**Background**

An electronics manufacturer assembles small parts under clean-air hoods. It runs its cells itself and pays for their repairs. It needs a four-axis SCARA robot arm on its own pedestal, with a gripper for the first job. The control cabinet exists.

**Goals**

- Carry 3 kg. The first gripper holds parts of up to 0.8 kg, 26 to 30 mm wide.
- Serve a 200° sector from 250 to 550 mm out. Lift 300 mm, with fingertips working from 50 to 300 mm above the table. Turn the tool ±360°.
- Joint speeds: shoulder 300°/s, elbow 360°/s, lift 1,390 mm/s, roll 1,200°/s. Shoulder and elbow together reach full speed in 0.3 s at full stretch.
- One pick and place every 5 s, two shifts a day.
- Repeat within ±0.05 mm in the plane.
- A knock on the tool stops the drives. The load must not drop when power fails.
- The buyer's fitters change motors and worn drive parts in the cell, ideally without taking the arm off.

**Constraints**

- Height under the hood: 1,200 mm. Mass with pedestal and tool: 60 kg at most.
- Dust from moving parts must not reach the work. Extraction of 60 l/min is available through a 22 mm hose.
- The table has four M8 anchors on a 144 mm square.
- Supply: 200 V three-phase, 900 W; air at 6 bar in 4 mm tube. The cabinet's cables end in a 17-pin round plug, a 25-way and a 15-way D plug.
- 300 robots a year, sold at about 15,000 dollars without the cabinet.
- The maker is a machine builder with a machining and sheet-metal shop. Tooling for the whole robot is limited to 25,000 dollars, and two fitters assemble it.

## Design

**What full stretch asks of the joints**

Links of 280 and 270 mm give the 550 mm reach. With the elbow at 135° the tool comes in to 211 mm. I allow 10 kg for each link with its drives, 1.5 kg for the tool and 3 kg of load; these masses are estimates.

- Inertia at the shoulder: 0.5 + 10 × 0.48² + 4.5 × 0.55² = 4.2 kg m².
- Inertia at the elbow: 10 × 0.20² + 4.5 × 0.27² = 0.73 kg m². The coupling between the joints is 1.63 kg m².
- Full speed in 0.3 s means 17.5 and 20.9 rad/s². The shoulder needs 4.2 × 17.5 + 1.63 × 20.9 = 107 N m, the elbow 0.73 × 20.9 + 1.63 × 17.5 = 44 N m. The motors' own turning parts, geared 80:1, count as about 0.67 and 0.36 kg m² and add 12 and 8 N m, which makes 119 and 52 N m.
- Two starts and stops in 5 s load the motors for 1.2 s, so the effective torques are 58 and 25 N m.

**Where the motors and cables go**

| Choice | Taken | Alternative | Why it loses |
|---|---|---|---|
| Lift | quill in a tower | raise the whole arm | 24.5 kg weighs 240 N; the quill, carriage, tool and load, at most 7 kg, weigh 69 N |
| Roll motor | fixed in a head over the shoulder, two belts | beside the quill | motor and gearhead, 1.31 kg at 0.5 m, add 0.33 kg m² to the shoulder |
| Main reducers | strain wave, 80:1 | planetary | 3 arcmin of play is 0.48 mm at 550 mm |
| Cables | ducts that pivot over the joints | through hollow reducers | needs wide-bore units; plain cup sets serve the price better |
| Links | sand castings | milled from plate | the forearm's envelope alone is 8.3 kg of plate |

The 1:1 belts also keep the tool's heading while the arm swings.

**Four drives, 900 W**

| Axis | Motor and transmission | Needed | Available, rated / peak |
|---|---|---|---|
| Shoulder | 400 W, size 25 | 119 N m peak | 63 / 137 N m |
| Elbow | 200 W, size 20 | 52 N m peak | 34 / 74 N m |
| Lift | 200 W, 1:1 belt, 16 × 20 screw | 250 N peak | 165 / 480 N |
| Roll | 100 W, 15:1 planetary | 2.2 N m | 3.6 / 7.2 N m |

A size 20 set at the shoulder would fall short of 119 N m. The motors turn at 4,000 and 4,800 rpm at full joint speed. The lift figure is 7 kg × (13.9 + 9.8 m/s²) = 166 N, for full speed in 0.1 s, and about 85 N more for the rotor and the screw. Its screw turns at 1,390 / 20 = 69.5 rev/s. The roll figure brings the tool's 329 mm toothed rod, 0.0105 kg m², to speed in 0.1 s; motor and gearhead add under 1 N m. At peak roll torque the belts pull 7.2 / 0.0239 = 300 N.

Lift and roll have brakes. Shoulder and elbow have none, because gravity does not turn them.

**Bearings that carry an overhung arm**

One crossed-roller ring, 70 × 100 × 13, carries the shoulder's static moment of 89 N m (10 kg at 0.18 m, 10 kg at 0.48 m and 4.5 kg at 0.55 m). At the elbow 31.5 N m is shared by a crossed-roller ring below and a ball bearing under the reducer. They stand 48.5 mm apart, so each takes about 650 N. The reducer's bracket is centred on the upper bearing's sleeve, and a dowel in a slot only clocks it.

In the tower, screw and quill are 42 mm apart. Peak thrust therefore tips the carriage with 480 × 0.042 = 20 N m. The long size 15 guide block bears 52 N m. The quill is a hollow 20 mm ball spline. Its top housing and the ball nut float until they are tightened at the foot of the stroke, so that the spline nut centres the quill.

**Stops**

The shoulder's urethane pads take 60 J. With the shoulder alone at full speed, the stretched and loaded arm and the rotor hold 4.87 × 5.24² / 2 = 67 J. With the elbow running too it is about 140 J, so the motors must brake first. The elbow has room for only a small stop. A pad meets at 135.5° and steel at 136.7°, before the covers touch at about 137.8°. This ends a slow overrun of 0.8 J, while full speed holds about 21 J, rotor included. Controller limits and motor braking must act first. Both joints need a safety-rated monitor of angle and speed, independent of the cell's program, that brakes them while there is still room. This need is missed so far: which sensors it reads, as each motor has a single encoder, and how it joins the existing cabinet have to be worked out. The robot is not released without it. The braking angle with 3 kg at full stretch is to be measured, and may slow moves near the ends.

**Keeping dust and cables in order**

Covers enclose belts, screw and motors. The rising quill displaces 314 mm² × 1,390 mm/s = 26 l/min, so most of the extraction goes to the tower. Two 2 mm nozzles draw on the belt spaces.

Cables lie unbound between split grommets. At the shoulder 420 mm twists through 121°, or 288°/m; the elbow's 460 mm gets about 295°/m. Robot cable rated 360°/m serves. The sensor cable also twists in the quill, up to 640°/m, and is torsion cable for 720°/m. The three air tubes take the same path.

**Tool**

Each finger presses with 58 N. At a friction of 0.8 the two hold 93 N. With both joints at full speed a part feels about 45 m/s², so 0.8 kg needs 36 N. The pads open to 31 mm and close to 25 mm. A pneumatic collision sensor above the gripper opens the stop circuit.

A valve set for the cell comes with the robot. Its gripper valve has two coils and keeps its position without current, so the closing air stays on when power fails. Should the air fail too, a pilot-operated check valve in the closing line, just before the panel, traps what is in the arm. The opening air releases it, and so does a hand vent between it and the panel. A part at rest weighs 0.8 × 9.81 = 7.8 N, and a tenth of the pressure still holds about 9 N. A torn tube in the arm would let the part go.

**Making 300 a year**

Dies for cast links or moulded covers would use up the tooling budget. Patterns and one extrusion die leave room for fixtures.

| Pieces | Material | Process and what it asks |
|---|---|---|
| Base, link 1, forearm | A356 | sand casting; cored rooms, milled seats |
| Column | 6063-T6 | extrusion; wiring channel and pad grooves in one section |
| Base and head covers, panel | DC01 | laser, rolling or bending; covers split in halves |
| Elbow, tower and motor covers, sheet lids | 5052 | the same, lighter on the moving links |
| Elbow bracket, housings, thick lids, ducts, tray, pulleys | 6061-T6 | milling or turning |
| Shafts, hubs, sleeves, stops | C45 | turning or milling |
| Screw and spigot caps, tension plates | S235 | laser |
| Pedestal | S235 | welded plates and 101.6 mm post |
| Fingers | 304 | laser, one bend |
| Duct bushes | acetal | turning |

Motors, reducers, screw, spline, guide, bearings, belts, seals, sensor, gripper, valve set and connectors are bought.

**Assembly and repair**

1. Build the shoulder drive and lower it into the base.
2. Build the forearm with its lift, and join it to link 1.
3. Fit the arm belt, then bolt the arm on its hub.
4. Stack the elbow drive; add column and head.
5. Fit the tray, the forearm belt and the ducts; thread the harness; close the covers.
6. Bolt the robot on its pedestal and clamp on the tool.

The forearm belt changes from below, after the tool, the tray lid and the lower relay pulley come off. The arm belt is harder: link 1 stands 2 mm under the head, so head and arm both come off. The shoulder motor comes out downward, with the robot off its pedestal. Both stay open until the buyer answers: is access with the arm on worth a larger, dearer shoulder than this compact one? Off its pedestal the robot weighs an estimated 38 kg and can tip, so before they change a shoulder motor the fitters need a lift table that holds base and folded arm and is open under the motor. How it holds the arm has to be worked out: folded to the side, the two links put the centre of mass (10 × 0.18 + 10 × 0.14) / 38 = 0.084 m sideways from the shoulder axis, and the base reaches only 0.080 m.

**Check against the brief**

| Target | Verdict |
|---|---|
| 3 kg load | met by the drives; the quill's spline and the collision sensor are to be tested with it at full speed, once the spline nut's rating is checked against 4.5 × 45 × 0.46 = 93 N m with the quill down; if it falls short, such swings must be slower; these fingers are for 1 kg at most |
| Parts to 0.8 kg, 26–30 mm | met for parts gripped over their centre: grip margin 2.6 while the roll is at rest, 1.45 at its full speed (0.8 × (45 + 0.033 × 32.4²) = 64 N), opening 25–31 mm |
| 200° sector, 250–550 mm | met: ±120° and 211–550 mm; near the base the elbow must change sides to cover the whole sector |
| Lift 300 mm, fingertips 50–300 mm | met: 28–328 mm |
| Roll ±360° | met by the joint; missed near the base with this tool, whose toothed rod has no room there for a full turn; that needs a shorter rod, and the buyer is to be asked whether the job allows one |
| Joint speeds, 0.3 s start | met by calculation, on estimated masses |
| 5 s cycle | met by calculation: about 3.6 s (four strokes of 0.32 s, two 200° swings of 0.97 s, 0.4 s for the gripper); the shoulder uses 58 of its rated 63 N m, so its heating is to be tested; starts of 0.4 s ask only 58 × √(0.3 / 0.4) = 50 N m and make the cycle 3.8 s. Two shifts are 11,520 cycles a day, for which the life of reducers, belts and twisting lines has yet to be worked out |
| ±0.05 mm | to be tested |
| Knock stops the drives | to be tested |
| Load held without power | lift met by its brake: the load asks 69 × 0.020 / 2π = 0.22 N m, and a 200 W motor's brake holds at least the rated 0.64 N m; grip met with the valve set while the air is on: 93 N against at most 64 N at full speed; how long the trapped air holds a part, should the air fail too, is to be tested |
| Motors and worn drive parts changed with the arm on | missed for the arm belt and its shoulder pulley, the shoulder drive and the joint bearings |
| 1,200 mm height | met: 1,062 mm over the screw heads |
| 60 kg | met: 50.5 kg, estimated |
| Dust, 60 l/min | to be tested; first work out what suction the 8 mm hose inside needs, and ask the buyer if the extraction gives it |
| Anchors, 200 V, air, plugs | met: M8 on a 144 mm square, 200 V motors, 4 mm unions, sockets of 17, 25 and 15 ways |
| 900 W | met on average: two starts of 140 J in 5 s are 56 W before losses; each start peaks at 119 × 5.24 + 52 × 6.28 = 950 W or more for a moment, and the buyer must say whether the supply bears it |
| 300 a year, 25,000 dollars of tooling | not costed; castings and sheet halves serve it, but patterns, die and fixtures need prices, and the two fitters' hours for each robot an estimate |
| 15,000 dollars | not costed; cup-type reducers, castings and laser-cut covers serve it; a priced parts list must come before release |

Two limits remain. The elbow stop cannot catch a full-speed overrun, nor can the shoulder pads when the loaded arm is stretched. The toothed rod reaches 296 mm from the quill, so the cell's programmer must keep its heading clear of the base and, with the quill down, of the pedestal and its regulators. The model leaves out the valve set, which is bought and sits in the cell's air lines. It still lacks the safety-rated monitor and the fitters' lift table.

design.py (build123d, millimetres) builds the pieces and their assembly, and ends with product, the parts list, where each made piece names the folder of its shop programs. Its other words: bodies: what moves as one, the first standing still; joins: how the copies of a body hold; joints: a tree, each at 0 in the pose drawn; couples: gears, screws, belts and cables; cables: drawn only; order: each copy with the way it comes from, and how far; show: about six seconds of the product at work; stands: false if it is held, hung or bolted down; mounted: what a wall, door or bench holds; yearly: how many are made in a year; spec: the ratings, loads, sizes and flows of such a product; drives: what moves each axis; tools: tool points with their payload. Part 1 of 5:

FILE: design.py
"""Four-axis clean-room SCARA robot on its pedestal, with a collision sensor and a two-finger gripper.

The shoulder axis is the z axis, and the connector panel faces -y. Each link has a frame of its own, with x along the
link and z = 0 on the underside of the upper arm. The roll motor stands still in the head over the shoulder."""
import math
from functools import cache

from build123d import *


# ---------------------------------------------------------------- axes
UPPER_ARM, FOREARM, STROKE = 280, 270, 300
SHOULDER_SWING, ELBOW_SWING, ROLL_SWING = 120, 135, 360
SHOULDER_POSE, SENSOR_LEAN, FINGER_STROKE = 90, 6, 3
STRAIN_WAVE_RATIO, GEARHEAD_RATIO, LEAD = 80, 15, 20
FIT, PRESS, SEAM = 0.04, 0.01, 0.25  # off a pilot; onto a bearing journal; half the gap between two covers
STAND_OFF = 0.4  # a cap bears on its bearing and stands this far off the housing: a pair of rings may be 0.24 under its width
NIP = 0.03  # on the stacks of the spline's bearings, which carry no thrust and may float by their rings' tolerance
HUB_GAP, RELAY_GAP = 0.3, 0.2  # a shaft ends this far inside its hub, so that the end washer clamps the hub and not the shaft

# ---------------------------------------------------------------- pedestal and base, heights from the floor
PLINTH_Y, PLINTH, PLINTH_T, POST, POST_WALL, POST_R = -22.5, 165, 15, 101.6, 6.35, 9
MOUNT_Z, FLANGE_W, FLANGE_T, FOOT_PAD = 211, 160, 31, 33
POST_H = MOUNT_Z - 2 * PLINTH_T
ANCHOR_PITCH, BASE_BOLT_PITCH, BASE_WASHER_T = 144, 128, 4
STUD_L = 24
DECK_Z = MOUNT_Z + FLANGE_T
BASE_D, BASE_BORE, BASE_TOP, REAR_Y = 120, 96, 424, -41  # the covers are round about the shoulder and about REAR_Y
BACK_Y = REAR_Y - BASE_D / 2
STEEL_T, COVER_T, LID_T = 1, 1.2, 10
SKIRT_TOP, COLUMN_W, HEAD_Z, HEAD_PLATE_T, HEAD_TOP = 491, 91, 617, 15, 742
COLUMN_FRONT, COLUMN_FACE, COLUMN_TIP, COLUMN_WEB_Y = -65, 20, (43, -82.8), -75
COLUMN_Z, COLUMN_SUNK = 360, 6  # it starts above the panel's wiring room
PAD_W, PAD_T, PAD_SUNK, PAD_L, PAD_Z = 22, 12, 7.2, 50, 494  # the shoulder's buffers take 60 J in the 4.8 that stands proud
PANEL_Y, BOX_W, BOX_H, PANEL_T = -104.8, 96, 110, 2
EXHAUST_Y, EXHAUST_L, SLEEVE_L, EXHAUST_STEM = -75, 66, 33, 19
REGULATORS = [(-3, 162, 145), (-45, 100, 180)]  # y, height of the bracket, heading of the gauge
REGULATOR_REACH, THROTTLES = 22.7, [(-91, -65, 106), (-73.5, -82.5, 84)]

# ---------------------------------------------------------------- shoulder drive
WEB_T, HOUSING_H, CLAMP_T, HUB_T, SHOULDER_ADAPTER_T = 12, 54, 9, 17, 16
ROLLER_Z = BASE_TOP + HOUSING_H  # top of the crossed-roller ring
SIZE_25 = dict(od=85, pcd=75, screw=4, ring=10, spigot=66, cup=62.4, length=35, boss=40, boss_t=6.5, bore=20, cup_pcd=30, cup_screws=(6, 8), blocked=270)
SIZE_20 = dict(od=70, pcd=62, screw=3, ring=7.5, spigot=54, cup=50, length=28.5, boss=32, boss_t=5.4, bore=16, cup_pcd=24, cup_screws=(5, 8), blocked=0)
RING_Z = BASE_TOP - SIZE_25["ring"]
CUP_Z = RING_Z + SIZE_25["length"]
SHOULDER_MOTOR_Z = RING_Z - SHOULDER_ADAPTER_T
# Servo motors: frame, pilot, bolt circle, shaft diameter and length, lengths of stator and brake
MOTOR_400 = dict(frame=60, pilot=50, pcd=70, shaft=14, out=30, stator=100, brake=0)
MOTOR_200 = dict(frame=60, pilot=50, pcd=70, shaft=14, out=22, stator=52, brake=0)
MOTOR_200B = dict(frame=60, pilot=50, pcd=70, shaft=14, out=30, stator=54, brake=36)
MOTOR_100B = dict(frame=40, pilot=30, pcd=46, shaft=8, out=25, stator=44, brake=24)
MOTOR_FLANGE_T, ENCODER_L, HUB_L = 7, 20, 18

# ---------------------------------------------------------------- upper arm, heights from its underside
ARM_Z, ARM_H, ARM_REAR_R, ARM_HALF, TONGUE_T, NOSE = 505, 110, 43, 37, 32, 35.5
WEDGE_FROM, WEDGE_TO = 183, 223
BELT_WAY, BELT_WAY_H, ARM_WALL, ARM_ROOF, ARM_FLOOR_FROM = 27, 23, 7, 10, 160
PLATE_T, DOG_AT, DOG_W, DOG_KEY_H = 10, (62, 33), 18, 4
STOP_R, STOP_W, STOP_L, STOP_H = 43, 8, 18, 11  # the block on the tongue, level with the stop ring: it ends a slow overrun, 0.8 J; from speed, the controller's limits and the motor's braking come first
STOP_FOOT, STOP_FOOT_T, LUG_PAD, LUG_ANGLE = (18, 44), 5, (8, 3, 4.5), 180 - ELBOW_SWING - 0.5  # its sunk foot, and the pads that meet it
LAND_ANGLE = LUG_ANGLE - 1.2  # a steel land over each pad then bottoms on the block, before the covers can meet
BRACKET_T, ELBOW_ADAPTER_T, ELBOW_COVER_FROM, ELBOW_COVER_HALF, ELBOW_TOP = 15, 8, 84, 36, 235
ELBOW_RING_H = ARM_H + BRACKET_T + SIZE_20["ring"]
ELBOW_CUP_H = ELBOW_RING_H - SIZE_20["length"]
ELBOW_MOTOR_H = ELBOW_RING_H + ELBOW_ADAPTER_T
DUCT_H, DUCT_LID_T, DUCT_WALL, DUCT_FLOOR, DUCT_END_R, DUCT_1, DUCT_2 = 36.5, 1.5, 3, 5, 30, 154, 133
COLLAR_D, COLLAR_BORE, PIVOT_GAP, COLLAR_H, BUSH_D, BUSH_BORE, BUSH_L = 50, 38, 12, 14, 48, 44.6, 4
DUCT_1_H, DUCT_2_H = HEAD_TOP - ARM_Z + PIVOT_GAP, ELBOW_TOP + PIVOT_GAP
# Between its grommets the harness is unbound, so that each line twists by itself. At rest the lines lie round the extraction hose: each one's diameter, and its place across and through
LINES = {"hose": (8, 0, 0), "open": (4, 11, 2.1), "shut": (4, 6.8, 2.1), "sensor air": (4, 11, -2.1), "sensor": (4, 6.8, -2.1),
         "lift": (5, -6.8, -2.6), "signal": (5, -6.8, 2.6), "elbow": (5, -12, 2.6), "earth": (2.5, -12, -2.6)}
COLUMN_LINES = {**{name: line for name, line in LINES.items() if name != "hose"}, "roll": (5, 0, -2.6), "shoulder encoder": (4, 0, 2.6)}
RUN_H, RISER_IN, GROMMET_Y = 24, 7, -85  # its middle over a duct's underside, off a fixed collar's axis, and in the column
LID_RELIEF = LID_T - BUSH_L  # under each pivot: leaves the harness 18.5 over the elbow's encoder, and 20 over the roll's

# ---------------------------------------------------------------- belts, 5GT
BELT_PITCH, BELT_T, FLANK_ANGLE = 5, 1.9, 12
TOOTH_H, TOOTH_R, TOOTH_FILLET = 1.93, 1.44, 0.5  # the belt's tooth, 3.96 wide over its root fillets
GROOVE_DEPTH, GROOVE_R, GROOVE_TIP_R = 2, 1.5, 0.55  # the pulley's groove: the same shape, with 0.06 of play a flank
ROLL_TEETH, ROLL_BELT_W, ROLL_FLANGE_D, ROLL_PULLEY_W = 30, 12, 51.5, 14  # 300 N in the belts at the peak torque
LIFT_TEETH, LIFT_BELT_W, LIFT_FLANGE_D, LIFT_PULLEY_W = 20, 9, 36, 11
FLANGE_DISC_T, SPACER_L, IDLER_D, IDLER_W, IDLER_Y, TENSION_T = 1, 3, 32, 13.2, 7, 4
UPPER_PULLEY_H, LOWER_PULLEY_H, LIFT_PULLEY_H, PULLEY_NECK = 5, -19.5, 81, 5
IDLER_1_X, IDLER_2_X = 194, 181  # each idler takes up 10 mm of slack, and its slots 1 mm more or less

# ---------------------------------------------------------------- forearm, x from the elbow
BOSS_D, BOSS_FROM, BOSS_TO, NECK_FROM, FORE_H, FORE_HALF, FORE_FLOOR = 72, 43, 103, 45, 100, 32, -3
BOSS_FACE, BOSS_FLOOR, BOSS_ROOF, ROOM_TOP = BOSS_FROM + STAND_OFF, 64, 84, 86
PROW, BELLY, TAB_X, LIP_H, LEDGE_SPACER_L = 79, 111, 190, 7, 20
LEDGE_H = FORE_H + LEDGE_SPACER_L
TAB_H = LEDGE_H + COVER_T
TRAY_FLOOR, TRAY_END_R, TRAY_LIP = -20.3, 30, 2
TOWER_BACK, TOWER_FRONT, TOWER_HALF, TOWER_R, TOWER_TOP = 203, 319, 39, 23, 552  # inside the shells
BOX_FROM, BOX_TO, BOX_TOP = 80, 197.8, 233  # inside the motor cover
BOX_HALF = FORE_HALF - COVER_T
# Inside the tower
SPINE_X, SPINE_W, TOP_PLATE_T, SEAM_BAR_T, SEAM_BAR_FROM = 305, 32, 11, 6, 108
SCREW_X, LIFT_MOTOR_X, MOTOR_PLATE_T, SCREW_HOUSING_H, SCREW_CAP_T = 228, 148, 6, 39, 4
SPLINE_TOP, CARRIAGE_H, CARRIAGE_T, RAIL_FROM, RAIL_L, RAIL_PITCH, RAIL_W = 60, 478, 24, 105, 390, 40, 15
GUIDE_H, BLOCK_H, BLOCK_L = 16, 451, 58.8  # a long size 15 block: 52 N m static, against 20 N m from the screw's peak thrust
TOP_PLATE_H, CARRIAGE_TOP, SCREW_SEAT_H = TOWER_TOP - TOP_PLATE_T, CARRIAGE_H + CARRIAGE_T, FORE_H + SCREW_HOUSING_H
QUILL_D, QUILL_BORE, QUILL_END, NUT_L, NUT_FLANGE_T = 20, 11, -48, 38, 10
BUMPER_L = 23  # met 2 past each end of the stroke, and squeezed 7 at full speed; the tool has 12 of room
CHAIN_X, CHAIN_Y, CHAIN_R, CHAIN_W, CHAIN_T, CHAIN_ENDS, LINK_L = 271, -28.5, 28, 15, 12, (300, 447), 20  # the energy chain's loop, and its ends' lower faces

# ---------------------------------------------------------------- tool, heights from the sensor's pivot, but for the adapter's and the pivot's own
ADAPTER_H, ADAPTER_BODY, NECK_L, PIVOT_H = -82, 45, 12, -86
SENSOR_D, BLOCK_TOP, BLOCK_W, BLOCK_T, ROD_Z, ROD_D, ROD_L = 66, -17, 66, 30, -29, 14, 329
ROD_FLAT = (-70, 6)  # under the teeth: where it begins, and how far it lies from the axis
RACK_MODULE, RACK_TEETH, GRIPPER_X, GRIPPER_TOP, JAW_Y, FINGER_T = 1.5, 46, -1.5, -37.5, 25, 2

# ---------------------------------------------------------------- threads
CUT = Mode.SUBTRACT
PITCH = {3: 0.5, 4: 0.7, 5: 0.8, 6: 1, 8: 1.25, 10: 1.5}
CLEAR = {3: 3.4, 4: 4.5, 5: 5.5, 6: 6.6, 8: 9, 10: 11}
SINK = {3: 6.5, 4: 7.5, 5: 9, 6: 10.5}
DOWNWARD, OVER = (Align.CENTER, Align.CENTER, Align.MAX), Rot(180, 0, 0)
O_RING_GROOVE, PORT_RING_GROOVE = 1.15, 0.8  # squeeze cords of 1.5 and 1 by 23 and 20%


# ================================================================ places
def polar(r, angle):
    return r * math.cos(math.radians(angle)), r * math.sin(math.radians(angle))


def bolt_circle(d, count, start=0, x=0):
    return [(x + px, py) for px, py in (polar(d / 2, start + 360 * i / count) for i in range(count))]


def corners(dx, dy, x=0, y=0):
    return [(x + i * dx, y + j * dy) for i, j in ((1, 1), (-1, 1), (-1, -1), (1, -1))]


def both_sides(*points):
    return [(x, side * y) for x, y in points for side in (1, -1)]


def facing(way, points):
    """Places on a face that looks the given way; a hole or a screw goes in against it."""
    return [Location(Plane(point, z_dir=way)) for point in points]


def above(points, z):
    return [Pos(x, y, z) for x, y in points]


def below(points, z):
    return [Pos(x, y, z) * Rot(180, 0, 0) for x, y in points]


def radial(r, z, angles):
    return [facing((*polar(1, a), 0), [(*polar(r, a), z)])[0] for a in angles]


def flanks(half, points):
    """Places on both sides of a link, from (x, z) pairs."""
    return [facing((0, side, 0), [(x, side * half, z)])[0] for x, z in points for side in (1, -1)]


def raised(places, by):
    return [place * Pos(0, 0, by) for place in places]


def within(frame, places):
    return [frame * place for place in places]


# ================================================================ outlines
def path(points, closed=False):
    """Lines through (x, y) or (x, y, radius) corners."""
    spots, runs = [Vector(p[0], p[1]) for p in points], []
    for i, point in enumerate(points):
        here = spots[i]
        if len(point) < 3:
            runs.append((here, None, here))
            continue
        back, ahead = (spots[i - 1] - here).normalized(), (spots[(i + 1) % len(spots)] - here).normalized()
        half = math.radians(back.get_angle(ahead)) / 2
        leg = point[2] / math.tan(half)
        runs.append((here + back * leg, here + (back + ahead).normalized() * (point[2] / math.sin(half) - point[2]), here + ahead * leg))
    edges = []
    for i, (start, middle, end) in enumerate(runs):
        if middle is not None:
            edges.append(Edge.make_three_point_arc(start, middle, end))
        following = runs[(i + 1) % len(runs)][0]
        if (closed or i < len(runs) - 1) and (following - end).length > 1e-6:
            edges.append(Edge.make_line(end, following))
    return edges


def polygon(points):
    return Face(Wire(path(points, closed=True)))


def mirrored(points):
    """A closed outline from its half; a point with y = 0 stands once."""
    return polygon(points + [(p[0], -p[1], *p[2:]) for p in reversed(points) if p[1]])


def oblong(x0, x1, y0, y1, r=0):
    return polygon([(x, y, r) if r else (x, y) for x, y in ((x0, y0), (x1, y0), (x1, y1), (x0, y1))])


def square(size, r=0, x=0, y=0):
    return oblong(x - size / 2, x + size / 2, y - size / 2, y + size / 2, r)


def disc(d, x=0, y=0):
    return Face(Wire.make_circle(d / 2, Plane((x, y, 0))))


def hexagon(across_flats):
    return polygon([polar(across_flats / math.sqrt(3), 60 * i) for i in range(6)])


def wrap(wheels):
    """The outline round (x, y, radius) wheels, anticlockwise; a negative radius presses in from outside."""
    runs = []
    for (x0, y0, r0), (x1, y1, r1) in zip(wheels, wheels[1:] + wheels[:1]):
        angle = math.atan2(y1 - y0, x1 - x0) + math.asin((r0 - r1) / math.hypot(x1 - x0, y1 - y0))
        out = Vector(math.sin(angle), -math.cos(angle))
        runs.append((Vector(x0, y0) + out * r0, Vector(x1, y1) + out * r1))
    edges = []
    for (start, end), (following, _) in zip(runs, runs[1:] + runs[:1]):
        edges.append(Edge.make_line(start, end))
        if (following - end).length > 1e-6:
            edges.append(Edge.make_tangent_arc(end, end - start, following))
    return Face(Wire(edges))


def strip(points, t):
    """The section of a bent sheet, which lies to the right of its path."""
    ways = [(Vector(b[0], b[1]) - Vector(a[0], a[1])).normalized() for a, b in zip(points, points[1:])]
    far = []
    for i, point in enumerate(points):
        before, after = ways[max(i - 1, 0)], ways[min(i, len(ways) - 1)]
        mitre = Vector(before.Y + after.Y, -before.X - after.X) * (t / (1 + before.dot(after)))
        far.append((point[0] + mitre.X, point[1] + mitre.Y, *(r + math.copysign(t, before.cross(after).Z) for r in point[2:])))
    return Face(Wire([*path(points), Edge.make_line(points[-1], far[-1]), *path(far[::-1]), Edge.make_line(far[0], points[0])]))


def pulley_d(teeth):
    return round(teeth * BELT_PITCH / math.pi - 1.14, 1)


def groove_side(teeth, inset=0):
    """Half of a 5GT groove about the x axis, inset toward its middle: the bottom, both ends of the flank, and the crest of the tip's radius."""
    r = pulley_d(teeth) / 2
    root, tip_reach = Vector(r - GROOVE_DEPTH + GROOVE_R, 0), r - GROOVE_TIP_R + 0.01  # the tip's radius runs out just over the turned rim
    across = Vector(*polar(1, 90 + FLANK_ANGLE))
    crest = Vector(*polar(1, FLANK_ANGLE + math.degrees(math.asin((GROOVE_R + GROOVE_TIP_R + root.dot(across)) / tip_reach))))
    hollow, round_tip = GROOVE_R - inset, GROOVE_TIP_R + inset
    return [root - Vector(hollow, 0), root + across * hollow, crest * tip_reach - across * round_tip, crest * (tip_reach + round_tip)]


def tooth_gaps(teeth):
    """The grooves of a 5GT pulley: round root, sloping flanks and rounded tips."""
    bottom, foot, head, crest = groove_side(teeth)
    side = [Edge.make_line(foot, head), Edge.make_tangent_arc(head, head - foot, crest), Edge.make_line(crest, crest * 1.1)]
    other = lambda point: Vector(point.X, -point.Y)
    groove = Face(Wire([Edge.make_three_point_arc(other(foot), bottom, foot), *side, Edge.make_line(crest * 1.1, other(crest) * 1.1), *(edge.mirror(Plane.XZ) for edge in side[::-1])]))
    return [Rot(0, 0, 360 * (i + 0.5) / teeth) * groove for i in range(teeth)]


def belt_tooth():
    """A 5GT tooth that stands on x = 0."""
    flank = math.radians(FLANK_ANGLE)
    apex = TOOTH_H - TOOTH_R + TOOTH_R / math.sin(flank)
    return mirrored([(-0.5, 2.2), (0, 2.2), (0, apex * math.tan(flank), TOOTH_FILLET), (apex, 0, TOOTH_R)])


# ================================================================ features
def layer(sketch, start, end, mode=Mode.ADD, plane=Plane.XY):
    """Extrudes one outline, or several, between two levels."""
    faces = sketch if isinstance(sketch, list) else [sketch]
    extrude([plane.offset(start) * face for face in faces], amount=end - start, dir=plane.z_dir, mode=mode)


def turned(profile, lead_in=0.5, mode=Mode.ADD):
    """Revolves (diameter, z) corners about z, and chamfers the outside ones."""
    spots = [Vector(d / 2, z) for d, z in profile]
    sense = sum(a.cross(b).Z for a, b in zip(spots, spots[1:] + spots[:1]))
    points = []
    for i, here in enumerate(spots):
        back, ahead = spots[i - 1] - here, spots[(i + 1) % len(spots)] - here
        size = min(lead_in, round(0.2 * min(back.length, ahead.length), 1))
        if here.X and size and ahead.cross(back).Z * sense > 0 and back.get_angle(ahead) < 100:
            points += [here + back.normalized() * size, here + ahead.normalized() * size]
        else:
            points.append(here)
    revolve(Plane.XZ * polygon([(p.X, p.Y) for p in points]), Axis.Z, mode=mode)


def bore(places, d, depth):
    with Locations(*places):
        Cylinder(d / 2, depth, align=DOWNWARD, mode=CUT)


def seat(places, d, depth):
    """A bore with a lead-in."""
    bore(places, d, depth)
    with Locations(*places):
        Cone(d / 2 - 0.5, d / 2 + 0.5, 1, align=DOWNWARD, mode=CUT)


def drill(places, d, depth):
    """A blind hole that ends in the drill's point."""
    bore(places, d, depth)
    with Locations(*raised(places, -depth)):
        Cone(0, d / 2, d / 2 / math.tan(math.radians(70)), align=DOWNWARD, mode=CUT)


def tap(places, m, depth):
    """A blind thread, drilled a little deeper than it is tapped."""
    drill(places, m - PITCH[m], depth + 1.6 * PITCH[m])
    bore(places, m, depth)


def clear(places, m, depth, sunk=0):
    """A screw's clearance hole, with a counterbore if it is sunk."""
    bore(places, CLEAR[m], depth)
    if sunk:
        bore(places, SINK[m], sunk)


def countersink(places, m, depth):
    bore(places, CLEAR[m], depth)
    with Locations(*places):
        Cone(0, 1.12 * m, 1.12 * m, align=DOWNWARD, mode=CUT)


MIDDLE = [(0, 0)]

# ================================================================ hole patterns that two pieces share
ANCHORS = corners(ANCHOR_PITCH / 2, ANCHOR_PITCH / 2)
BASE_BOLTS = corners(BASE_BOLT_PITCH / 2, BASE_BOLT_PITCH / 2)
BRACKET_HOLES = [(side * 15, -14) for side in (1, -1)]  # across and below the regulator's bracket
CLAMP_BOLTS, HUB_BOLTS = bolt_circle(108, 6), bolt_circle(54, 6)
FOOT_BOLTS = [polar(53, a) for a in (67.5, 112.5, 157.5, -157.5, -112.5, -67.5)]
PLATE_BOLTS, PLATE_DOWELS = [polar(35, a) for a in (70, 125, 180, -125, -70)], both_sides(polar(35, 97.5))
HUB_DOWELS, FOOT_DOWELS = bolt_circle(54, 2, 90), bolt_circle(106, 2, 90)
# The barrel in the column's saddle leaves only height and heading open, which one dowel fixes; a dowel in a slot clocks the gear housing on the base
COLUMN_BOLTS, COLUMN_DOWEL, COLUMN_DOWEL_D = [(x, z) for z in (375, 403, 440, 456) for x in (10, -10)], (0, 448), 8
HOUSING_DOWEL, HOUSING_SLOT_H = (0, 54), 7
COLUMN_EARTH = (-28, -86.5)
HEAD_BOLTS = [(10, -70), (-10, -70), (28, -86.5), (-28, -86.5)]
HEAD_POSTS, CELL_AT = [(24, 48), (-24, 48), (36, -80), (-36, -80)], (46, -12)
GEARHEAD_BOLTS, GEARHEAD_SUNK, GEARHEAD_FLANGE_T = bolt_circle(58, 4), 8, 6
BOARD, BOARD_HOLES, STANDOFF_L = (64, 36), corners(28, 14), 8
HEAD_BOARD, ELBOW_BOARD = Pos(0, -54), Pos(114, 0) * Rot(0, 0, 90)
HAND_HOLE = (34, 278, 328)  # width, bottom and top of the window to the shoulder motor's plugs
PANEL_FEET, PANEL_SCREWS = [(40.5, 14), (-40.5, 14)], [(34.5, 104), (-34.5, 104)]
AIR_PORTS, POWER_PORT = [(-34.5, 61), (-17, 61), (0.5, 61)], (26, 42)
BULKHEAD_L, PANEL_BAR_T, PANEL_EARTH = 11, 5, (-24, 104)
BASE_EARTHS, BRACKET_EARTHS, FOREARM_EARTH = [(16, -83.5), (-16, -83.5), (0, -70)], [(150, -24), (222, -25)], (86, -13.5)
BOARD_PLUGS = {"cell": (-19, 10), "shoulder": (-10, 6), "trunk": (0, 0), "local": (9, 6), "onward": (20, 4)}
D_PORTS = {15: (-15, 41, 24.7, 33.32), 25: (-14.4, 21, 38.4, 47.04)}  # D-subminiature DA-15 and DB-25: x, z, shell, screws
D_CUT_OUT, JACK_H = (4.1, 11.4), 4  # for sockets behind a panel: so much wider than the shell, and so high
ARM_COVER_SCREWS = both_sides((78, 33.5), (140, 33), (190, 32))
BRACKET_BOLTS, BRACKET_DOWEL = [*both_sides((110, 22), (165, 22)), (200, 0)], (100, 0)
TEE_AT, SUCTION_AT = (DUCT_1 - RISER_IN, 0), (226, -10)
ELBOW_POSTS = both_sides((181, 22), (240, 22))
SPIGOT_BOLTS, SPIGOT_CAP_BOLTS, STOP_RING_BOLTS = bolt_circle(40, 8, 22.5), bolt_circle(22, 3), bolt_circle(66, 8, 22.5)
RELAY_CAP_BOLTS = [polar(31, a) for a in (25, 95, -95, -25)]
TENSION_BOLTS, TENSION_HALF, STOP_BOLTS, LUG_DOWEL = [(21, 21), (-21, 21)], 26, both_sides((UPPER_ARM - STOP_R, 15)), (41.5, 0)
PULLEY_CAP_BOLTS, SPLINE_PULLEY_BOLTS = bolt_circle(35.5, 4, 45), bolt_circle(30, 6)
COLLAR_BOLTS = bolt_circle(44, 4, 45)
MOTOR_PLATE_BOLTS, STAY_BOLTS, STAY_SCREWS = both_sides((112.5, 25)), both_sides((188, 25)), both_sides((163, 20))
SCREW_HOUSING_BOLTS, SCREW_CAP_BOLTS, NUT_BOLTS = corners(9, 26), corners(14.5, 14.5), corners(9.5, 16.5)
RETAINER_BOLTS, CARRIAGE_CAP_BOLTS = corners(21, 21), corners(13, 18)
SPINE_BOLTS, SPINE_DOWELS = [(y, z) for z in (22, 88) for y in (9, -9)], [(0, 14), (0, 94)]
SCREW_HOUSING_DOWELS, TOP_PLATE_DOWEL, TOP_PLATE_STEP = both_sides((0, 26)), (312, 0), 2
CLIP_SCREWS, LINK_SCREWS = facing((0, 1, 0), [(312, SPINE_W / 2, z) for z in (150, 320, 490)]), (8, 15.5)
RAIL_BOLTS = [RAIL_FROM + 15 + RAIL_PITCH * i for i in range(10)]
BLOCK_BOLTS = corners(12.5, 12.5, y=BLOCK_H)
SEAM_SCREWS, TAB_SCREWS = [166 + 165 * i for i in range(3)], [(195, 90), (195, 14)]
SEAM_BAR_BOLTS = both_sides((SEAM_BAR_FROM + 6, 8), (TOP_PLATE_H + 5, 8))  # height, y
TOP_PLATE_BOLTS, TOWER_CAP_SCREWS = both_sides((312, 9)), both_sides((245, 30), (276, 30))
TRAY_LID_SCREWS, EYE_AT = [(33, 0), (100, 16), *both_sides((292, 28))], (126, 16)  # the second post and the eye's stand outside the belt
TRAY_SCREW_H, NOSE_HOLE_H, NOSE_SCREW_Y, NOSE_SEAM_DEPTH, LEDGE_SCREWS = 2, -6, 4.2, 0.5, both_sides((200.3, 27.3))
ADAPTER_BOLTS, BLOCK_SCREWS = bolt_circle(40, 4, 45), corners(23, 15)
GRIPPER_BOLTS, GRIPPER_PORTS = both_sides((GRIPPER_X, 13)), [(GRIPPER_X - 8.5, 13), (GRIPPER_X + 8.5, 13)]
FINGER_BOLTS = [(GRIPPER_X + side * 7, GRIPPER_TOP - 5.5) for side in (1, -1)]
FRONT, BACK, AHEAD, BEHIND = (0, 1, 0), (0, -1, 0), (1, 0, 0), (-1, 0, 0)


def ring_holes(size):
    return bolt_circle(size["pcd"], 16)


def ring_bolts(size):
    """Eleven of the ring's holes: the motor's corners cover four, and a plug or a cover's screw blocks one."""
    return [hole for i, hole in enumerate(ring_holes(size)) if i % 4 != 2 and 22.5 * i != size["blocked"]]


def cup_bolts(size):
    return bolt_circle(size["cup_pcd"], size["cup_screws"][1])


def motor_bolts(motor):
    return bolt_circle(motor["pcd"], 4, 45)


def board_holes(board, z):
    return within(board, above(BOARD_HOLES, z))


def on_barrel(points, y, datum=0):
    """Places of the column's screws and dowel."""
    return facing(BACK, [(x, y, z - datum) for x, z in points])


def base_seam(front=(), back=(), datum=0):
    """Screws on the front and back seams of the base's and the head's covers, on the face inside the sheet."""
    return facing(FRONT, [(0, BASE_D / 2, z - datum) for z in front]) + facing(BACK, [(0, BACK_Y, z - datum) for z in back])


# Cover screws, on the face that the sheet lies on
SKIRT_FOOT_Z, SKIRT_TOP_Z, SKIRT_SIDE_Z, COLUMN_SCREW_Z = DECK_Z + 6, ROLLER_Z + 4.5, 466, (486, 610)
SKIRT_HOLE = (364, -49)  # height and bearing of the small hole over the panel box
HEAD_SCREW_Z = (HEAD_Z + 7, HEAD_TOP - 5.5)
SKIRT_SIDE_SCREWS = radial(BASE_D / 2, SKIRT_SIDE_Z, (14, 166))
SKIRT_SCREWS = base_seam((SKIRT_FOOT_Z, SKIRT_TOP_Z), COLUMN_SCREW_Z) + SKIRT_SIDE_SCREWS
HEAD_SCREWS = base_seam(HEAD_SCREW_Z, HEAD_SCREW_Z)
BRACKET_EDGE_SCREWS = (flanks(ELBOW_COVER_HALF, [(187, ARM_H + 7), (240, ARM_H + 7)]) + facing(BEHIND, [(ELBOW_COVER_FROM, 0, ARM_H + 7)])
                       + facing(AHEAD, [(UPPER_ARM + NOSE, y, ARM_H + 7) for y in (4.2, -4.2)]))
ADAPTER_EDGE_SCREW = facing(AHEAD, [(UPPER_ARM + NOSE, 0, ELBOW_RING_H + ELBOW_ADAPTER_T / 2)])
ELBOW_LID_EDGE_SCREWS = facing(AHEAD, [(UPPER_ARM + NOSE, 0, ELBOW_TOP - 5.5)]) + facing(BEHIND, [(ELBOW_COVER_FROM, 0, ELBOW_TOP - 5.5)])
ELBOW_COVER_SCREWS = BRACKET_EDGE_SCREWS + ADAPTER_EDGE_SCREW + ELBOW_LID_EDGE_SCREWS
BOX_SCREWS = facing(BEHIND, [(BOX_FROM, 0, FORE_H + 5), (BOX_FROM, 0, BOX_TOP - 5)])
FRONT_SEAM_SCREWS = facing(AHEAD, [(TOWER_FRONT, 0, z) for z in SEAM_SCREWS])
BACK_SEAM_SCREWS = facing(BEHIND, [(TOWER_BACK, 0, z) for z in SEAM_SCREWS[1:]])
TOWER_SCREWS = FRONT_SEAM_SCREWS + BACK_SEAM_SCREWS + flanks(BOX_HALF, TAB_SCREWS)
TRAY_HALF, TRAY_NOSE = TOWER_HALF + COVER_T, TOWER_FRONT + COVER_T
TRAY_SCREWS = (flanks(FORE_HALF - TRAY_LIP, [(120, TRAY_SCREW_H), (195, TRAY_SCREW_H)]) + flanks(TRAY_HALF - TRAY_LIP, [(260, TRAY_SCREW_H)])
               + facing(AHEAD, [(TRAY_NOSE - TRAY_LIP, side * NOSE_SCREW_Y, TRAY_SCREW_H) for side in (1, -1)]))
GAUGE_HOLE = facing(BEHIND, [(-TRAY_END_R, 0, -7.5)])  # in the tray's end, for a belt gauge
COVER_THREAD = 6.2


def at_level(places, datum, x=0):
    """The same places, seen from a piece whose origin lies at that height."""
    return within(Pos(-x, 0, -datum), places)


# ================================================================ pedestal
@cache
def make_foot_plate():
    with BuildPart() as plate:
        layer(square(PLINTH, 8), 0, PLINTH_T)
        bore(above(ANCHORS, PLINTH_T), 11, PLINTH_T)
        bore(above(MIDDLE, PLINTH_T), 20, PLINTH_T)  # vents the post
    return plate.part


def regulator_screws():
    return facing(BEHIND, [(-POST / 2, y - PLINTH_Y + dy, z + dz) for y, z, _ in REGULATORS for dy, dz in BRACKET_HOLES])


@cache
def make_post():
    with BuildPart() as post:
        layer(square(POST, POST_R), 0, POST_H)
        layer(square(POST - 2 * POST_WALL, POST_R - POST_WALL), 0, POST_H, CUT)
        bore(at_level(regulator_screws(), PLINTH_T), 4, POST_WALL)
    return post.part


@cache
def make_top_plate():
    with BuildPart() as plate:
        layer(square(PLINTH, 8), 0, PLINTH_T)
        bore(above(BASE_BOLTS, PLINTH_T), 10, PLINTH_T)
    return plate.part


BRACKET_SHEET = 2


@cache
def make_regulator_bracket():
    with BuildPart() as bracket:
        wall = -REGULATOR_REACH
        layer(strip([(wall, -20), (wall, 0, 2 * BRACKET_SHEET), (16, 0)], BRACKET_SHEET), -20, 20, plane=Plane.XZ)
        layer([polygon([(-14, side * 20), (16, side * 10), (16, side * 20)]) for side in (1, -1)], -BRACKET_SHEET, 0, CUT)
        bore(above(MIDDLE, 0), 22.4, BRACKET_SHEET)
        clear(facing(AHEAD, [(wall + BRACKET_SHEET, y, z) for y, z in BRACKET_HOLES]), 4, BRACKET_SHEET)
    return bracket.part


# ================================================================ base and shoulder drive
def flange_outline():
    return oblong(-FLANGE_W / 2, FLANGE_W / 2, PLINTH_Y - PLINTH / 2, PLINTH_Y + PLINTH / 2, 12)


BASE_H, BASE_CORE = BASE_TOP - MOUNT_Z, 92


def hand_hole():
    width, bottom, top = HAND_HOLE
    return oblong(-width / 2, width / 2, bottom - MOUNT_Z, top - MOUNT_Z, 9)


@cache
def make_base():
    with BuildPart() as base:
        layer(flange_outline(), 0, FLANGE_T)
        layer(disc(BASE_D), FLANGE_T, BASE_H)
        x, y, far = FLANGE_W / 2 - FOOT_PAD, PLINTH / 2 - FOOT_PAD, PLINTH
        layer([oblong(-x, x, -far, far), oblong(-far, far, PLINTH_Y - y, PLINTH_Y + y)], 0, 1, CUT)  # leaves four feet
        bore(above(MIDDLE, BASE_H), BASE_CORE, BASE_H)
        seat(above(MIDDLE, BASE_H), BASE_BORE, 6)
        clear(within(Pos(0, PLINTH_Y), above(BASE_BOLTS, FLANGE_T)), 10, FLANGE_T)
        tap(above(CLAMP_BOLTS, BASE_H), 5, 14)
        tap(within(Pos(0, PANEL_Y), above(PANEL_FEET, FLANGE_T)) + above(BASE_EARTHS, FLANGE_T), 4, 8)
        tap(base_seam([SKIRT_FOOT_Z], datum=MOUNT_Z), 4, COVER_THREAD)
        bore(on_barrel(COLUMN_BOLTS[:4], -BASE_D / 2, MOUNT_Z), 6, 18)
        drill(above([HOUSING_DOWEL], BASE_H), 5, 6.5)
        layer(hand_hole(), 0, BASE_D / 2, CUT, Plane.XZ)
    return base.part


def housing_slot():
    (x, y), half = HOUSING_DOWEL, (5 + FIT / 2) / 2
    return oblong(x - half, x + half, y - half - 1, y + half + 1, half)


@cache
def make_gear_housing():
    with BuildPart() as housing:
        roller, top, pilot = HOUSING_H - 13, HOUSING_H - STAND_OFF, BASE_BORE - 2 * FIT  # H8/f7 in the base
        turned([(87, -4), (pilot, -4), (pilot, 0), (BASE_D, 0), (BASE_D, top), (100, top), (100, roller), (90, roller),
                (90, WEB_T), (SIZE_25["spigot"], WEB_T), (SIZE_25["spigot"], 0), (87, 0)])
        clear(above(CLAMP_BOLTS, top), 5, top)
        layer(housing_slot(), 0, HOUSING_SLOT_H, CUT)
        tap(below(ring_bolts(SIZE_25), 0), 4, 7.5)
        tap(at_level(SKIRT_SIDE_SCREWS, BASE_TOP), 4, COVER_THREAD)
        bore(on_barrel(COLUMN_BOLTS[4:], -BASE_D / 2, BASE_TOP), 6, 18)  # the screws' thread locker seals the grease in
        drill(on_barrel([COLUMN_DOWEL], -BASE_D / 2, BASE_TOP), COLUMN_DOWEL_D, 10)
    return housing.part


@cache
def make_clamp_ring():
    with BuildPart() as ring:
        turned([(90, 0), (BASE_D, 0), (BASE_D, CLAMP_T), (90, CLAMP_T)])
        clear(above(CLAMP_BOLTS, CLAMP_T), 5, CLAMP_T, sunk=5.5)
        tap(base_seam([SKIRT_TOP_Z], datum=ROLLER_Z), 4, COVER_THREAD)
    return ring.part


HUB_PILOT = 2.5


@cache
def make_output_shaft():
    with BuildPart() as shaft:
        top, shoulder, pilot = ROLLER_Z - HUB_PILOT - STAND_OFF - CUP_Z, ROLLER_Z - 13 - CUP_Z, SIZE_25["bore"] - FIT
        turned([(0, -4), (pilot, -4), (pilot, 0), (44, 0), (44, 8), (80, 8), (80, shoulder), (70 + PRESS, shoulder), (70 + PRESS, top), (0, top)])
        tap(below(cup_bolts(SIZE_25), 0), 6, 11.5)
        tap(above(HUB_BOLTS, top), 6, 11)
        drill(above(HUB_DOWELS, top), 6, 11)
    return shaft.part


@cache
def make_hub_flange():
    with BuildPart() as hub:
        turned([(0, -HUB_PILOT), (70 - FIT, -HUB_PILOT), (70 - FIT, 0), (75, 0), (75, CLAMP_T + 1), (118, CLAMP_T + 1), (118, HUB_T), (40, HUB_T), (40, HUB_T - 4), (0, HUB_T - 4)])
        clear(above(HUB_BOLTS, HUB_T), 6, HUB_T + HUB_PILOT, sunk=8.5)
        bore(above(HUB_DOWELS, HUB_T), 6 + FIT / 2, HUB_T + HUB_PILOT)
        bore(above(FOOT_BOLTS, HUB_T), 5, HUB_T - CLAMP_T - 1)
        bore(above(FOOT_DOWELS, HUB_T), 6, HUB_T - CLAMP_T - 1)
    return hub.part


@cache
def make_shoulder_adapter():
    with BuildPart() as adapter:
        top, spigot, pilot = SHOULDER_ADAPTER_T, SIZE_25["spigot"], MOTOR_400["pilot"]
        turned([(pilot, 0), (SIZE_25["od"], 0), (SIZE_25["od"], top), (spigot, top), (spigot, top - 2.5), (28, top - 2.5), (28, 5), (22, 5), (22, 3.5), (pilot, 3.5)])
        clear(below(ring_bolts(SIZE_25), 0), 4, top)
        tap(below(motor_bolts(MOTOR_400), 0), 4, 10.2)
    return adapter.part


WASHER_T = 2


@cache
def make_shaft_washer():
    with BuildPart() as washer:  # of hard strip, since it bridges the gap over the shaft's end
        layer(disc(18), 0, WASHER_T)
        clear(above(MIDDLE, WASHER_T), 5, WASHER_T)
    return washer.part


# ================================================================ column, panel and head
WING = Vector(*COLUMN_TIP) - Vector(COLUMN_FACE, COLUMN_FRONT)
# The middle of each face that the arm swings against, with x out of the face
WINGS = [Pos(side * (COLUMN_FACE + WING.X / 2), COLUMN_FRONT + WING.Y / 2) * Rot(0, 0, 90 + side * math.degrees(math.atan2(WING.Y, WING.X))) for side in (1, -1)]


def column_section():
    """The extrusion: hollow for the harness, its front on the base's barrel and its back under the cover."""
    (tip_x, tip_y), lip = COLUMN_TIP, 18
    with BuildSketch() as section:
        add(polygon([(lip, -50), (-lip, -50), (-lip, -60), (-COLUMN_FACE, COLUMN_FRONT), (-tip_x, tip_y), (-tip_x, -110), (tip_x, -110), (tip_x, tip_y), (COLUMN_FACE, COLUMN_FRONT), (lip, -60)][::-1]))
        add(disc(BASE_D, 0, REAR_Y), mode=Mode.INTERSECT)
        add(disc(BASE_D), mode=CUT)
        add(polygon([(-17, COLUMN_WEB_Y, 2), (-21, -80, 4), (-21, -90.5, 4), (0, -95, 40), (21, -90.5, 4), (21, -80, 4), (17, COLUMN_WEB_Y, 2)]), mode=CUT)
        add([wing * oblong(-PAD_SUNK, 5, -PAD_W / 2, PAD_W / 2, 0.5) for wing in WINGS], mode=CUT)  # grooves for the buffers
    return section.sketch.face()


COLUMN_L, COLUMN_CLEAR_Z = HEAD_Z - COLUMN_Z, ROLLER_Z + CLAMP_T - 1

@cache
def make_column():
    with BuildPart() as column:
        layer(column_section(), 0, COLUMN_L)
        layer(oblong(-30, 30, COLUMN_FRONT, 0), COLUMN_CLEAR_Z - COLUMN_Z, COLUMN_L, CUT)  # clears the arm
        clear(on_barrel(COLUMN_BOLTS, COLUMN_WEB_Y, COLUMN_Z), 6, 20, sunk=COLUMN_SUNK)
        bore(on_barrel([COLUMN_DOWEL], COLUMN_WEB_Y, COLUMN_Z), COLUMN_DOWEL_D + FIT / 2, 20)
        bore(on_barrel(COLUMN_BOLTS, BACK_Y, COLUMN_Z), 11, 12)  # for the key
        bore(on_barrel([COLUMN_DOWEL], BACK_Y, COLUMN_Z), COLUMN_DOWEL_D + 1, 12)  # for the reamer
        bore(base_seam(back=COLUMN_SCREW_Z, datum=COLUMN_Z), 4, 9)
        tap(above(HEAD_BOLTS, COLUMN_L), 5, 13)
        tap(below([COLUMN_EARTH], 0), 4, 8)
    return column.part


def base_wall(past=0):
    r = BASE_D / 2
    return strip([(-past, BACK_Y), (r, BACK_Y, r), (r, r, r), (-past, r)], STEEL_T)


def rear_sector(x):
    """The rear of a cover, out to where its outside is x from the seam."""
    return [(0, REAR_Y), (2 * x, REAR_Y - 2 * math.sqrt((BASE_D / 2 + STEEL_T) ** 2 - x ** 2))]


def base_cover(*holes):
    with BuildPart() as cover:
        top = HEAD_Z - DECK_Z - 0.5
        layer(base_wall(), 0.5, top)
        layer(polygon([*rear_sector(COLUMN_W / 2), (100, 100), (0, 100)]), SKIRT_TOP - DECK_Z, top, CUT)
        layer(polygon([(0, -150), *rear_sector(BOX_W / 2 + 0.5)[::-1]]), 0, BOX_H + 0.4, CUT)
        layer(oblong(0, SEAM, -120, 120), 0, top, CUT)
        clear(raised(at_level(SKIRT_SCREWS, DECK_Z), 2), 4, 4)
        for z, angle in holes:
            bore(within(Pos(0, REAR_Y), radial(BASE_D / 2 + 2, z - DECK_Z, [angle])), 3, 4)
    return cover.part


@cache
def make_base_cover_right():
    return base_cover()


def other_hand(shape, plane=Plane.XZ):
    with BuildPart() as piece:
        add(shape)
        mirror(about=plane, mode=Mode.REPLACE)
    return piece.part


@cache
def make_base_cover_left():
    return other_hand(base_cover(SKIRT_HOLE), Plane.YZ)


EAR_D = 8


def head_cover(own):
    """One half, with an ear under the heads of two seam screws and a notch for the other half's ears"""
    with BuildPart() as cover:
        top, levels = HEAD_TOP - HEAD_Z, [z - HEAD_Z for z in HEAD_SCREW_Z]
        layer(base_wall(EAR_D), 0.3, top)
        with BuildSketch() as seam:
            add([oblong(-2 * EAR_D, SEAM, 0, top), disc(EAR_D + 4 * SEAM, 0, levels[1 - own])])
            add(disc(EAR_D, 0, levels[own]), mode=CUT)
        layer(seam.sketch.face(), -120, 120, CUT, Plane.XZ)
        layer(oblong(-30, -25, 40, 105, 2.4), 50, 70, CUT, Plane.YZ)  # vents the roll motor
        layer(oblong(-4, 4, -5, 19, 2), 50, 70, CUT, Plane((0, REAR_Y, 0), x_dir=(*polar(1, 72), 0), z_dir=(*polar(1, -18), 0)))
        clear(raised(at_level(HEAD_SCREWS, HEAD_Z), 2), 4, 4)
    return cover.part


@cache
def make_head_cover_right():
    return head_cover(0)


@cache
def make_head_cover_left():
    return other_hand(head_cover(1), Plane.YZ)


def on_panel(points, y=0, way=BACK):
    return facing(way, [(x, y, z) for x, z in points])


def d_screws(ways):
    x, z, _, apart = D_PORTS[ways]
    return [(x + side * apart / 2, z) for side in (1, -1)]


@cache
def make_panel():
    with BuildPart() as panel:
        layer(strip([(19, 0), (0, 0, 2 * PANEL_T), (0, BOX_H - 2.6)], PANEL_T), -45, 45, plane=Plane.YZ)
        layer(oblong(-33, 33, 13, 30, 2), 0, PANEL_T, CUT)  # round the earth lugs
        bore(on_panel(AIR_PORTS), 8.3, PANEL_T)
        bore(on_panel([POWER_PORT]), 20.3, PANEL_T)
        for x, z, shell, apart in D_PORTS.values():
            half, high = (shell + D_CUT_OUT[0]) / 2, D_CUT_OUT[1] / 2
            layer([oblong(x - half, x + half, z - high, z + high, 3.4), oblong(x - apart / 2 - 1.6, x + apart / 2 + 1.6, z - 1.6, z + 1.6, 1.6)], -PANEL_T, 0, CUT, Plane.XZ)
        layer([oblong(x - 2.25, x + 2.25, z - 2.25, BOX_H + 5, 2.25) for x, z in PANEL_SCREWS], -PANEL_T, 0, CUT, Plane.XZ)
        clear(above(PANEL_FEET, PANEL_T), 4, PANEL_T)
    return panel.part


@cache
def make_panel_bar():
    with BuildPart() as bar:  # gives the box's screws and the panel's earth screw their thread
        z = PANEL_SCREWS[0][1]
        layer(oblong(-41, 41, z - 4.2, z + 4.2, 1), -PANEL_BAR_T, 0, plane=Plane.XZ)
        bore(on_panel([*PANEL_SCREWS, PANEL_EARTH]), 4, PANEL_BAR_T)
    return bar.part


@cache
def make_panel_box():
    with BuildPart() as box:
        half, depth, bend = BOX_W / 2 - COVER_T, 26, 2 * COVER_T
        layer(strip([(-half, depth), (-half, 0, COVER_T), (half, 0, COVER_T), (half, depth)], COVER_T), 0.5, BOX_H - bend - 0.6)
        layer(strip([(depth - 3, BOX_H - COVER_T), (0, BOX_H - COVER_T, COVER_T), (0, BOX_H - 10)], COVER_T), -half + bend - 0.6, half - bend + 0.6, plane=Plane.YZ)
        layer(oblong(-41, 41, -5, 98, 1.5), -1, 2, CUT, Plane.XZ)
        layer(oblong(-26, 26, 8, depth + 5, 3), BOX_H - COVER_T, BOX_H, CUT)  # harness
        clear(on_panel(PANEL_SCREWS, -COVER_T), 4, COVER_T)
    return box.part


def head_outline():
    return wrap([(0, REAR_Y, BASE_D / 2), (0, 0, BASE_D / 2)])


def grommet_outline(grow=0):
    return oblong(-19 - grow, 19 + grow, GROMMET_Y - 7.5 - grow, GROMMET_Y + 7.5 + grow, 5.5 + grow)


@cache
def make_head_plate():
    with BuildPart() as plate:
        top = HEAD_PLATE_T
        layer(head_outline(), 0, top)
        bore(above(MIDDLE, top), 69, GEARHEAD_SUNK)
        seat(above(MIDDLE, top - GEARHEAD_SUNK), 44, top - GEARHEAD_SUNK)
        layer(grommet_outline(), 0, top, CUT)
        bore(above(GEARHEAD_BOLTS, top - GEARHEAD_SUNK), 4, top - GEARHEAD_SUNK)
        clear(above(HEAD_BOLTS, top), 5, top, sunk=5.5)
        tap(above(HEAD_POSTS, top), 4, 8)
        tap(board_holes(HEAD_BOARD, top) + above([CELL_AT], top), 3, 7)
        tap(at_level(HEAD_SCREWS[::2], HEAD_Z), 4, COVER_THREAD)
    return plate.part


@cache
def make_head_lid():
    with BuildPart() as lid:
        layer(head_outline(), 0, LID_T)
        layer(wrap([(-26, 0, 30), (26, 0, 30)]), 0, LID_RELIEF, CUT)
        seat(above(MIDDLE, LID_T), BUSH_D, LID_T)
        bore(above([(0, EXHAUST_Y)], LID_T), 16, LID_T)  # M16 x 1.5
        clear(above(HEAD_POSTS, LID_T), 4, LID_T)
        tap(at_level(HEAD_SCREWS[1::2], HEAD_TOP - LID_T), 4, COVER_THREAD)
    return lid.part


@cache
def make_exhaust_tube():
    with BuildPart() as tube:
        top = EXHAUST_L
        turned([(11, -EXHAUST_STEM), (16, -EXHAUST_STEM), (16, -3), (13.6, -3), (13.6, 0), (19.5, 0), (19.5, top), (13.6, top), (13.6, top + 3), (16, top + 3), (16, top + 11), (11, top + 11)], 0.4)
    return tube.part


@cache
def make_exhaust_sleeve():
    with BuildPart() as sleeve:  # takes the extraction hose; knurled below the land at its top
        turned([(16, 0), (22, 0), (22, SLEEVE_L - 8), (21, SLEEVE_L - 7.5), (21, SLEEVE_L), (17, SLEEVE_L), (17, 13), (16, 13)], 0.4)
    return sleeve.part


@cache
def make_junction_board():
    with BuildPart() as board:
        layer(oblong(-BOARD[0] / 2, BOARD[0] / 2, -BOARD[1] / 2, BOARD[1] / 2), 0, 1.6)
        bore(above(BOARD_HOLES, 1.6), 3.2, 1.6)
    return board.part


# ================================================================ upper arm
def arm_outline(inset=0):
    """The tall part: round at the shoulder, with a wedge that lets the forearm fold."""
    x, y = WEDGE_FROM - 1.4 * inset, ARM_HALF - 2 * inset
    return wrap([(0, 0, ARM_REAR_R - inset), (x, -y, inset), (WEDGE_TO - 6 - 1.5 * inset, 0, 6), (x, y, inset)])


def tongue_outline():
    nose_x, r = UPPER_ARM + NOSE, 27
    x, y = nose_x - r - 0.4, ARM_HALF - r
    return wrap([(0, 0, ARM_REAR_R), (WEDGE_FROM, -ARM_HALF, 0), (x, -y, r), (nose_x - 30, 0, 30), (x, y, r), (WEDGE_FROM, ARM_HALF, 0)])


def belt_way(length, r=BELT_WAY):
    return wrap([(0, 0, r), (length, 0, r)])


ARM_MOUTH, BRACKET_SUNK, SPINE_SUNK = 52, 5, 5.2


def arm_throat(inset=0):
    """Where the room inside the link is open to the belt way"""
    return (arm_outline(ARM_WALL + inset) & oblong(-50, ARM_FLOOR_FROM - inset, -50, 50)).face()


def stop_foot(play=0):
    x, (width, length) = UPPER_ARM - STOP_R, STOP_FOOT
    return oblong(x - (width - play) / 2, x + (width - play) / 2, (play - length) / 2, (length - play) / 2, (width - play) / 2)


@cache
def make_upper_arm():
    with BuildPart() as arm:
        layer(tongue_outline(), 0, TONGUE_T)
        layer(arm_outline(), TONGUE_T, ARM_H)
        layer(belt_way(UPPER_ARM), 0, BELT_WAY_H, CUT)
        layer(arm_throat(), BELT_WAY_H, TONGUE_T, CUT)
        layer(arm_outline(ARM_WALL), TONGUE_T, ARM_H - ARM_ROOF, CUT)
        bore(above(MIDDLE, ARM_H), ARM_MOUTH, ARM_ROOF)
        elbow = Pos(UPPER_ARM, 0)
        seat([elbow * Pos(0, 0, TONGUE_T)], 30, TONGUE_T - BELT_WAY_H)
        clear(within(elbow, below(SPIGOT_BOLTS, BELT_WAY_H)), 4, TONGUE_T - BELT_WAY_H, sunk=2.5)
        tap(within(elbow, below(RELAY_CAP_BOLTS, 0)), 3, 7)
        layer(stop_foot(), TONGUE_T - STOP_FOOT_T, TONGUE_T, CUT)
        clear(below(STOP_BOLTS, BELT_WAY_H), 5, TONGUE_T - BELT_WAY_H)
        tap(within(Pos(IDLER_1_X, 0), below(TENSION_BOLTS, BELT_WAY_H)), 4, 5.6)
        tap(below(PLATE_BOLTS, 0), 5, 13)
        drill(below(PLATE_DOWELS, 0), 6, 9)
        tap(below(both_sides(DOG_AT), 0), 6, 14)
        tap(below(ARM_COVER_SCREWS, 0), 3, 6.5)
        bore(above(BRACKET_BOLTS, ARM_H), 6, ARM_ROOF)
        drill(above([BRACKET_DOWEL], ARM_H), 5, 7.5)
        bore(above([TEE_AT], ARM_H), 8, ARM_ROOF + 2)  # draws the air off the belt
    return arm.part


PULLEY_BEARING_H, PULLEY_BEARING_W = 4, 7
POST_TOP, POST_THREAD = PULLEY_BEARING_H + 2 * PULLEY_BEARING_W, 10


@cache
def make_shoulder_plate():
    with BuildPart() as plate:  # the shoulder pulley runs on its post
        pilot, post, top = 2 * BELT_WAY - FIT, 15 - FIT / 2, POST_TOP - STAND_OFF
        turned([(0, -PLATE_T - 3), (40 - FIT, -PLATE_T - 3), (40 - FIT, -PLATE_T), (BASE_D, -PLATE_T), (BASE_D, 0), (pilot, 0), (pilot, 2), (18, 2), (18, PULLEY_BEARING_H),
                (post, PULLEY_BEARING_H), (post, top), (0, top)])
        tap(above(MIDDLE, top), 5, POST_THREAD)
        clear(above(FOOT_BOLTS, 0), 5, PLATE_T)
        clear(below(PLATE_BOLTS, -PLATE_T), 5, PLATE_T, sunk=5.5)
        bore(above(PLATE_DOWELS + FOOT_DOWELS, 0), 6 + FIT / 2, PLATE_T)
    return plate.part


@cache
def make_stop_dog():
    with BuildPart() as dog:  # one bar for both ways, keyed into the belt way
        outline, key = wrap([(x, y, DOG_W / 2) for x, y in both_sides(DOG_AT)]), BELT_WAY - FIT / 2
        layer(outline, -PLATE_T, 0)
        layer(oblong(DOG_AT[0] - DOG_W / 2, DOG_AT[0] + DOG_W / 2, -key, key), 0, DOG_KEY_H)
        layer(disc(BASE_D + 1), -PLATE_T, DOG_KEY_H, CUT)
        clear(below(both_sides(DOG_AT), -PLATE_T), 6, PLATE_T, sunk=6)
    return dog.part


@cache
def make_belt_cover():
    with BuildPart() as cover:
        layer(mirrored([(DOG_AT[0] + DOG_W / 2 + 0.3, 39.5, 2), (WEDGE_FROM, 36.5), (UPPER_ARM - 18, 36.5, 2), (UPPER_ARM - 18, 0)]), -STEEL_T, 0)
        layer(disc(71.4, UPPER_ARM), -STEEL_T, 0, CUT)
        clear(above(ARM_COVER_SCREWS, 0), 3, STEEL_T)
    return cover.part


GEARHEAD_H = HEAD_Z + HEAD_PLATE_T - GEARHEAD_SUNK - ARM_Z  # underside of its flange
GEARHEAD_L, GEARHEAD_OUT = 59, 16
COUPLING_H, COUPLING_L, COUPLING_D, COUPLING_HUB_L, SHAFT_FLAT = 26.5, 33, 30, 10, 5  # takes up what the head stands off the shoulder axis
PULLEY_TOP, PULLEY_CAP_T = UPPER_PULLEY_H + ROLL_PULLEY_W, 3
PULLEY_SEAT = 28 - 2 * PRESS  # N7, for bearings of clearance C3: their outer rings turn under the belt's pull


@cache
def make_shoulder_pulley():
    with BuildPart() as pulley:
        d, low, land = pulley_d(ROLL_TEETH), PULLEY_BEARING_H - 1, UPPER_PULLEY_H + FLANGE_DISC_T
        turned([(25, low), (ROLL_FLANGE_D, low), (ROLL_FLANGE_D, land), (d, land), (d, PULLEY_TOP), (PULLEY_SEAT, PULLEY_TOP), (PULLEY_SEAT, PULLEY_BEARING_H), (25, PULLEY_BEARING_H)])
        layer(tooth_gaps(ROLL_TEETH), land, PULLEY_TOP, CUT)
        tap(above(PULLEY_CAP_BOLTS, PULLEY_TOP), 3, 7)
    return pulley.part


@cache
def make_pulley_cap():
    with BuildPart() as cap:  # holds the pulley's bearings, and takes the coupling on its stub
        pilot, stub, flange, boss, top = PULLEY_SEAT - FIT, 12 - FIT / 2, PULLEY_TOP + PULLEY_CAP_T, COUPLING_H, COUPLING_H + COUPLING_HUB_L
        turned([(24, POST_TOP), (pilot, POST_TOP), (pilot, PULLEY_TOP), (42, PULLEY_TOP), (42, flange), (26, flange), (26, boss), (stub, boss), (stub, top), (0, top),
                (0, boss - 3), (20, boss - 3), (20, POST_TOP + 2.5), (24, POST_TOP + 2.5)])
        layer(oblong(SHAFT_FLAT, 7, -6, 6), boss, top, CUT)
        clear(above(PULLEY_CAP_BOLTS, flange), 3, PULLEY_CAP_T)
    return cap.part


RELAY_KEY, SCREW_KEY, SPLINE_KEY = (4, 10, 3.5), (3, 10, 3.2), (4, 26, 13.5)  # width, length, and the seat's floor from the axis
RELAY_RECESS, RELAY_KEYS = 3, [LOWER_PULLEY_H + 9, UPPER_PULLEY_H + 9]
RELAY_BEARING_H, RELAY_NUT_H = LOWER_PULLEY_H + ROLL_PULLEY_W + FLANGE_DISC_T + SPACER_L, PULLEY_TOP + FLANGE_DISC_T
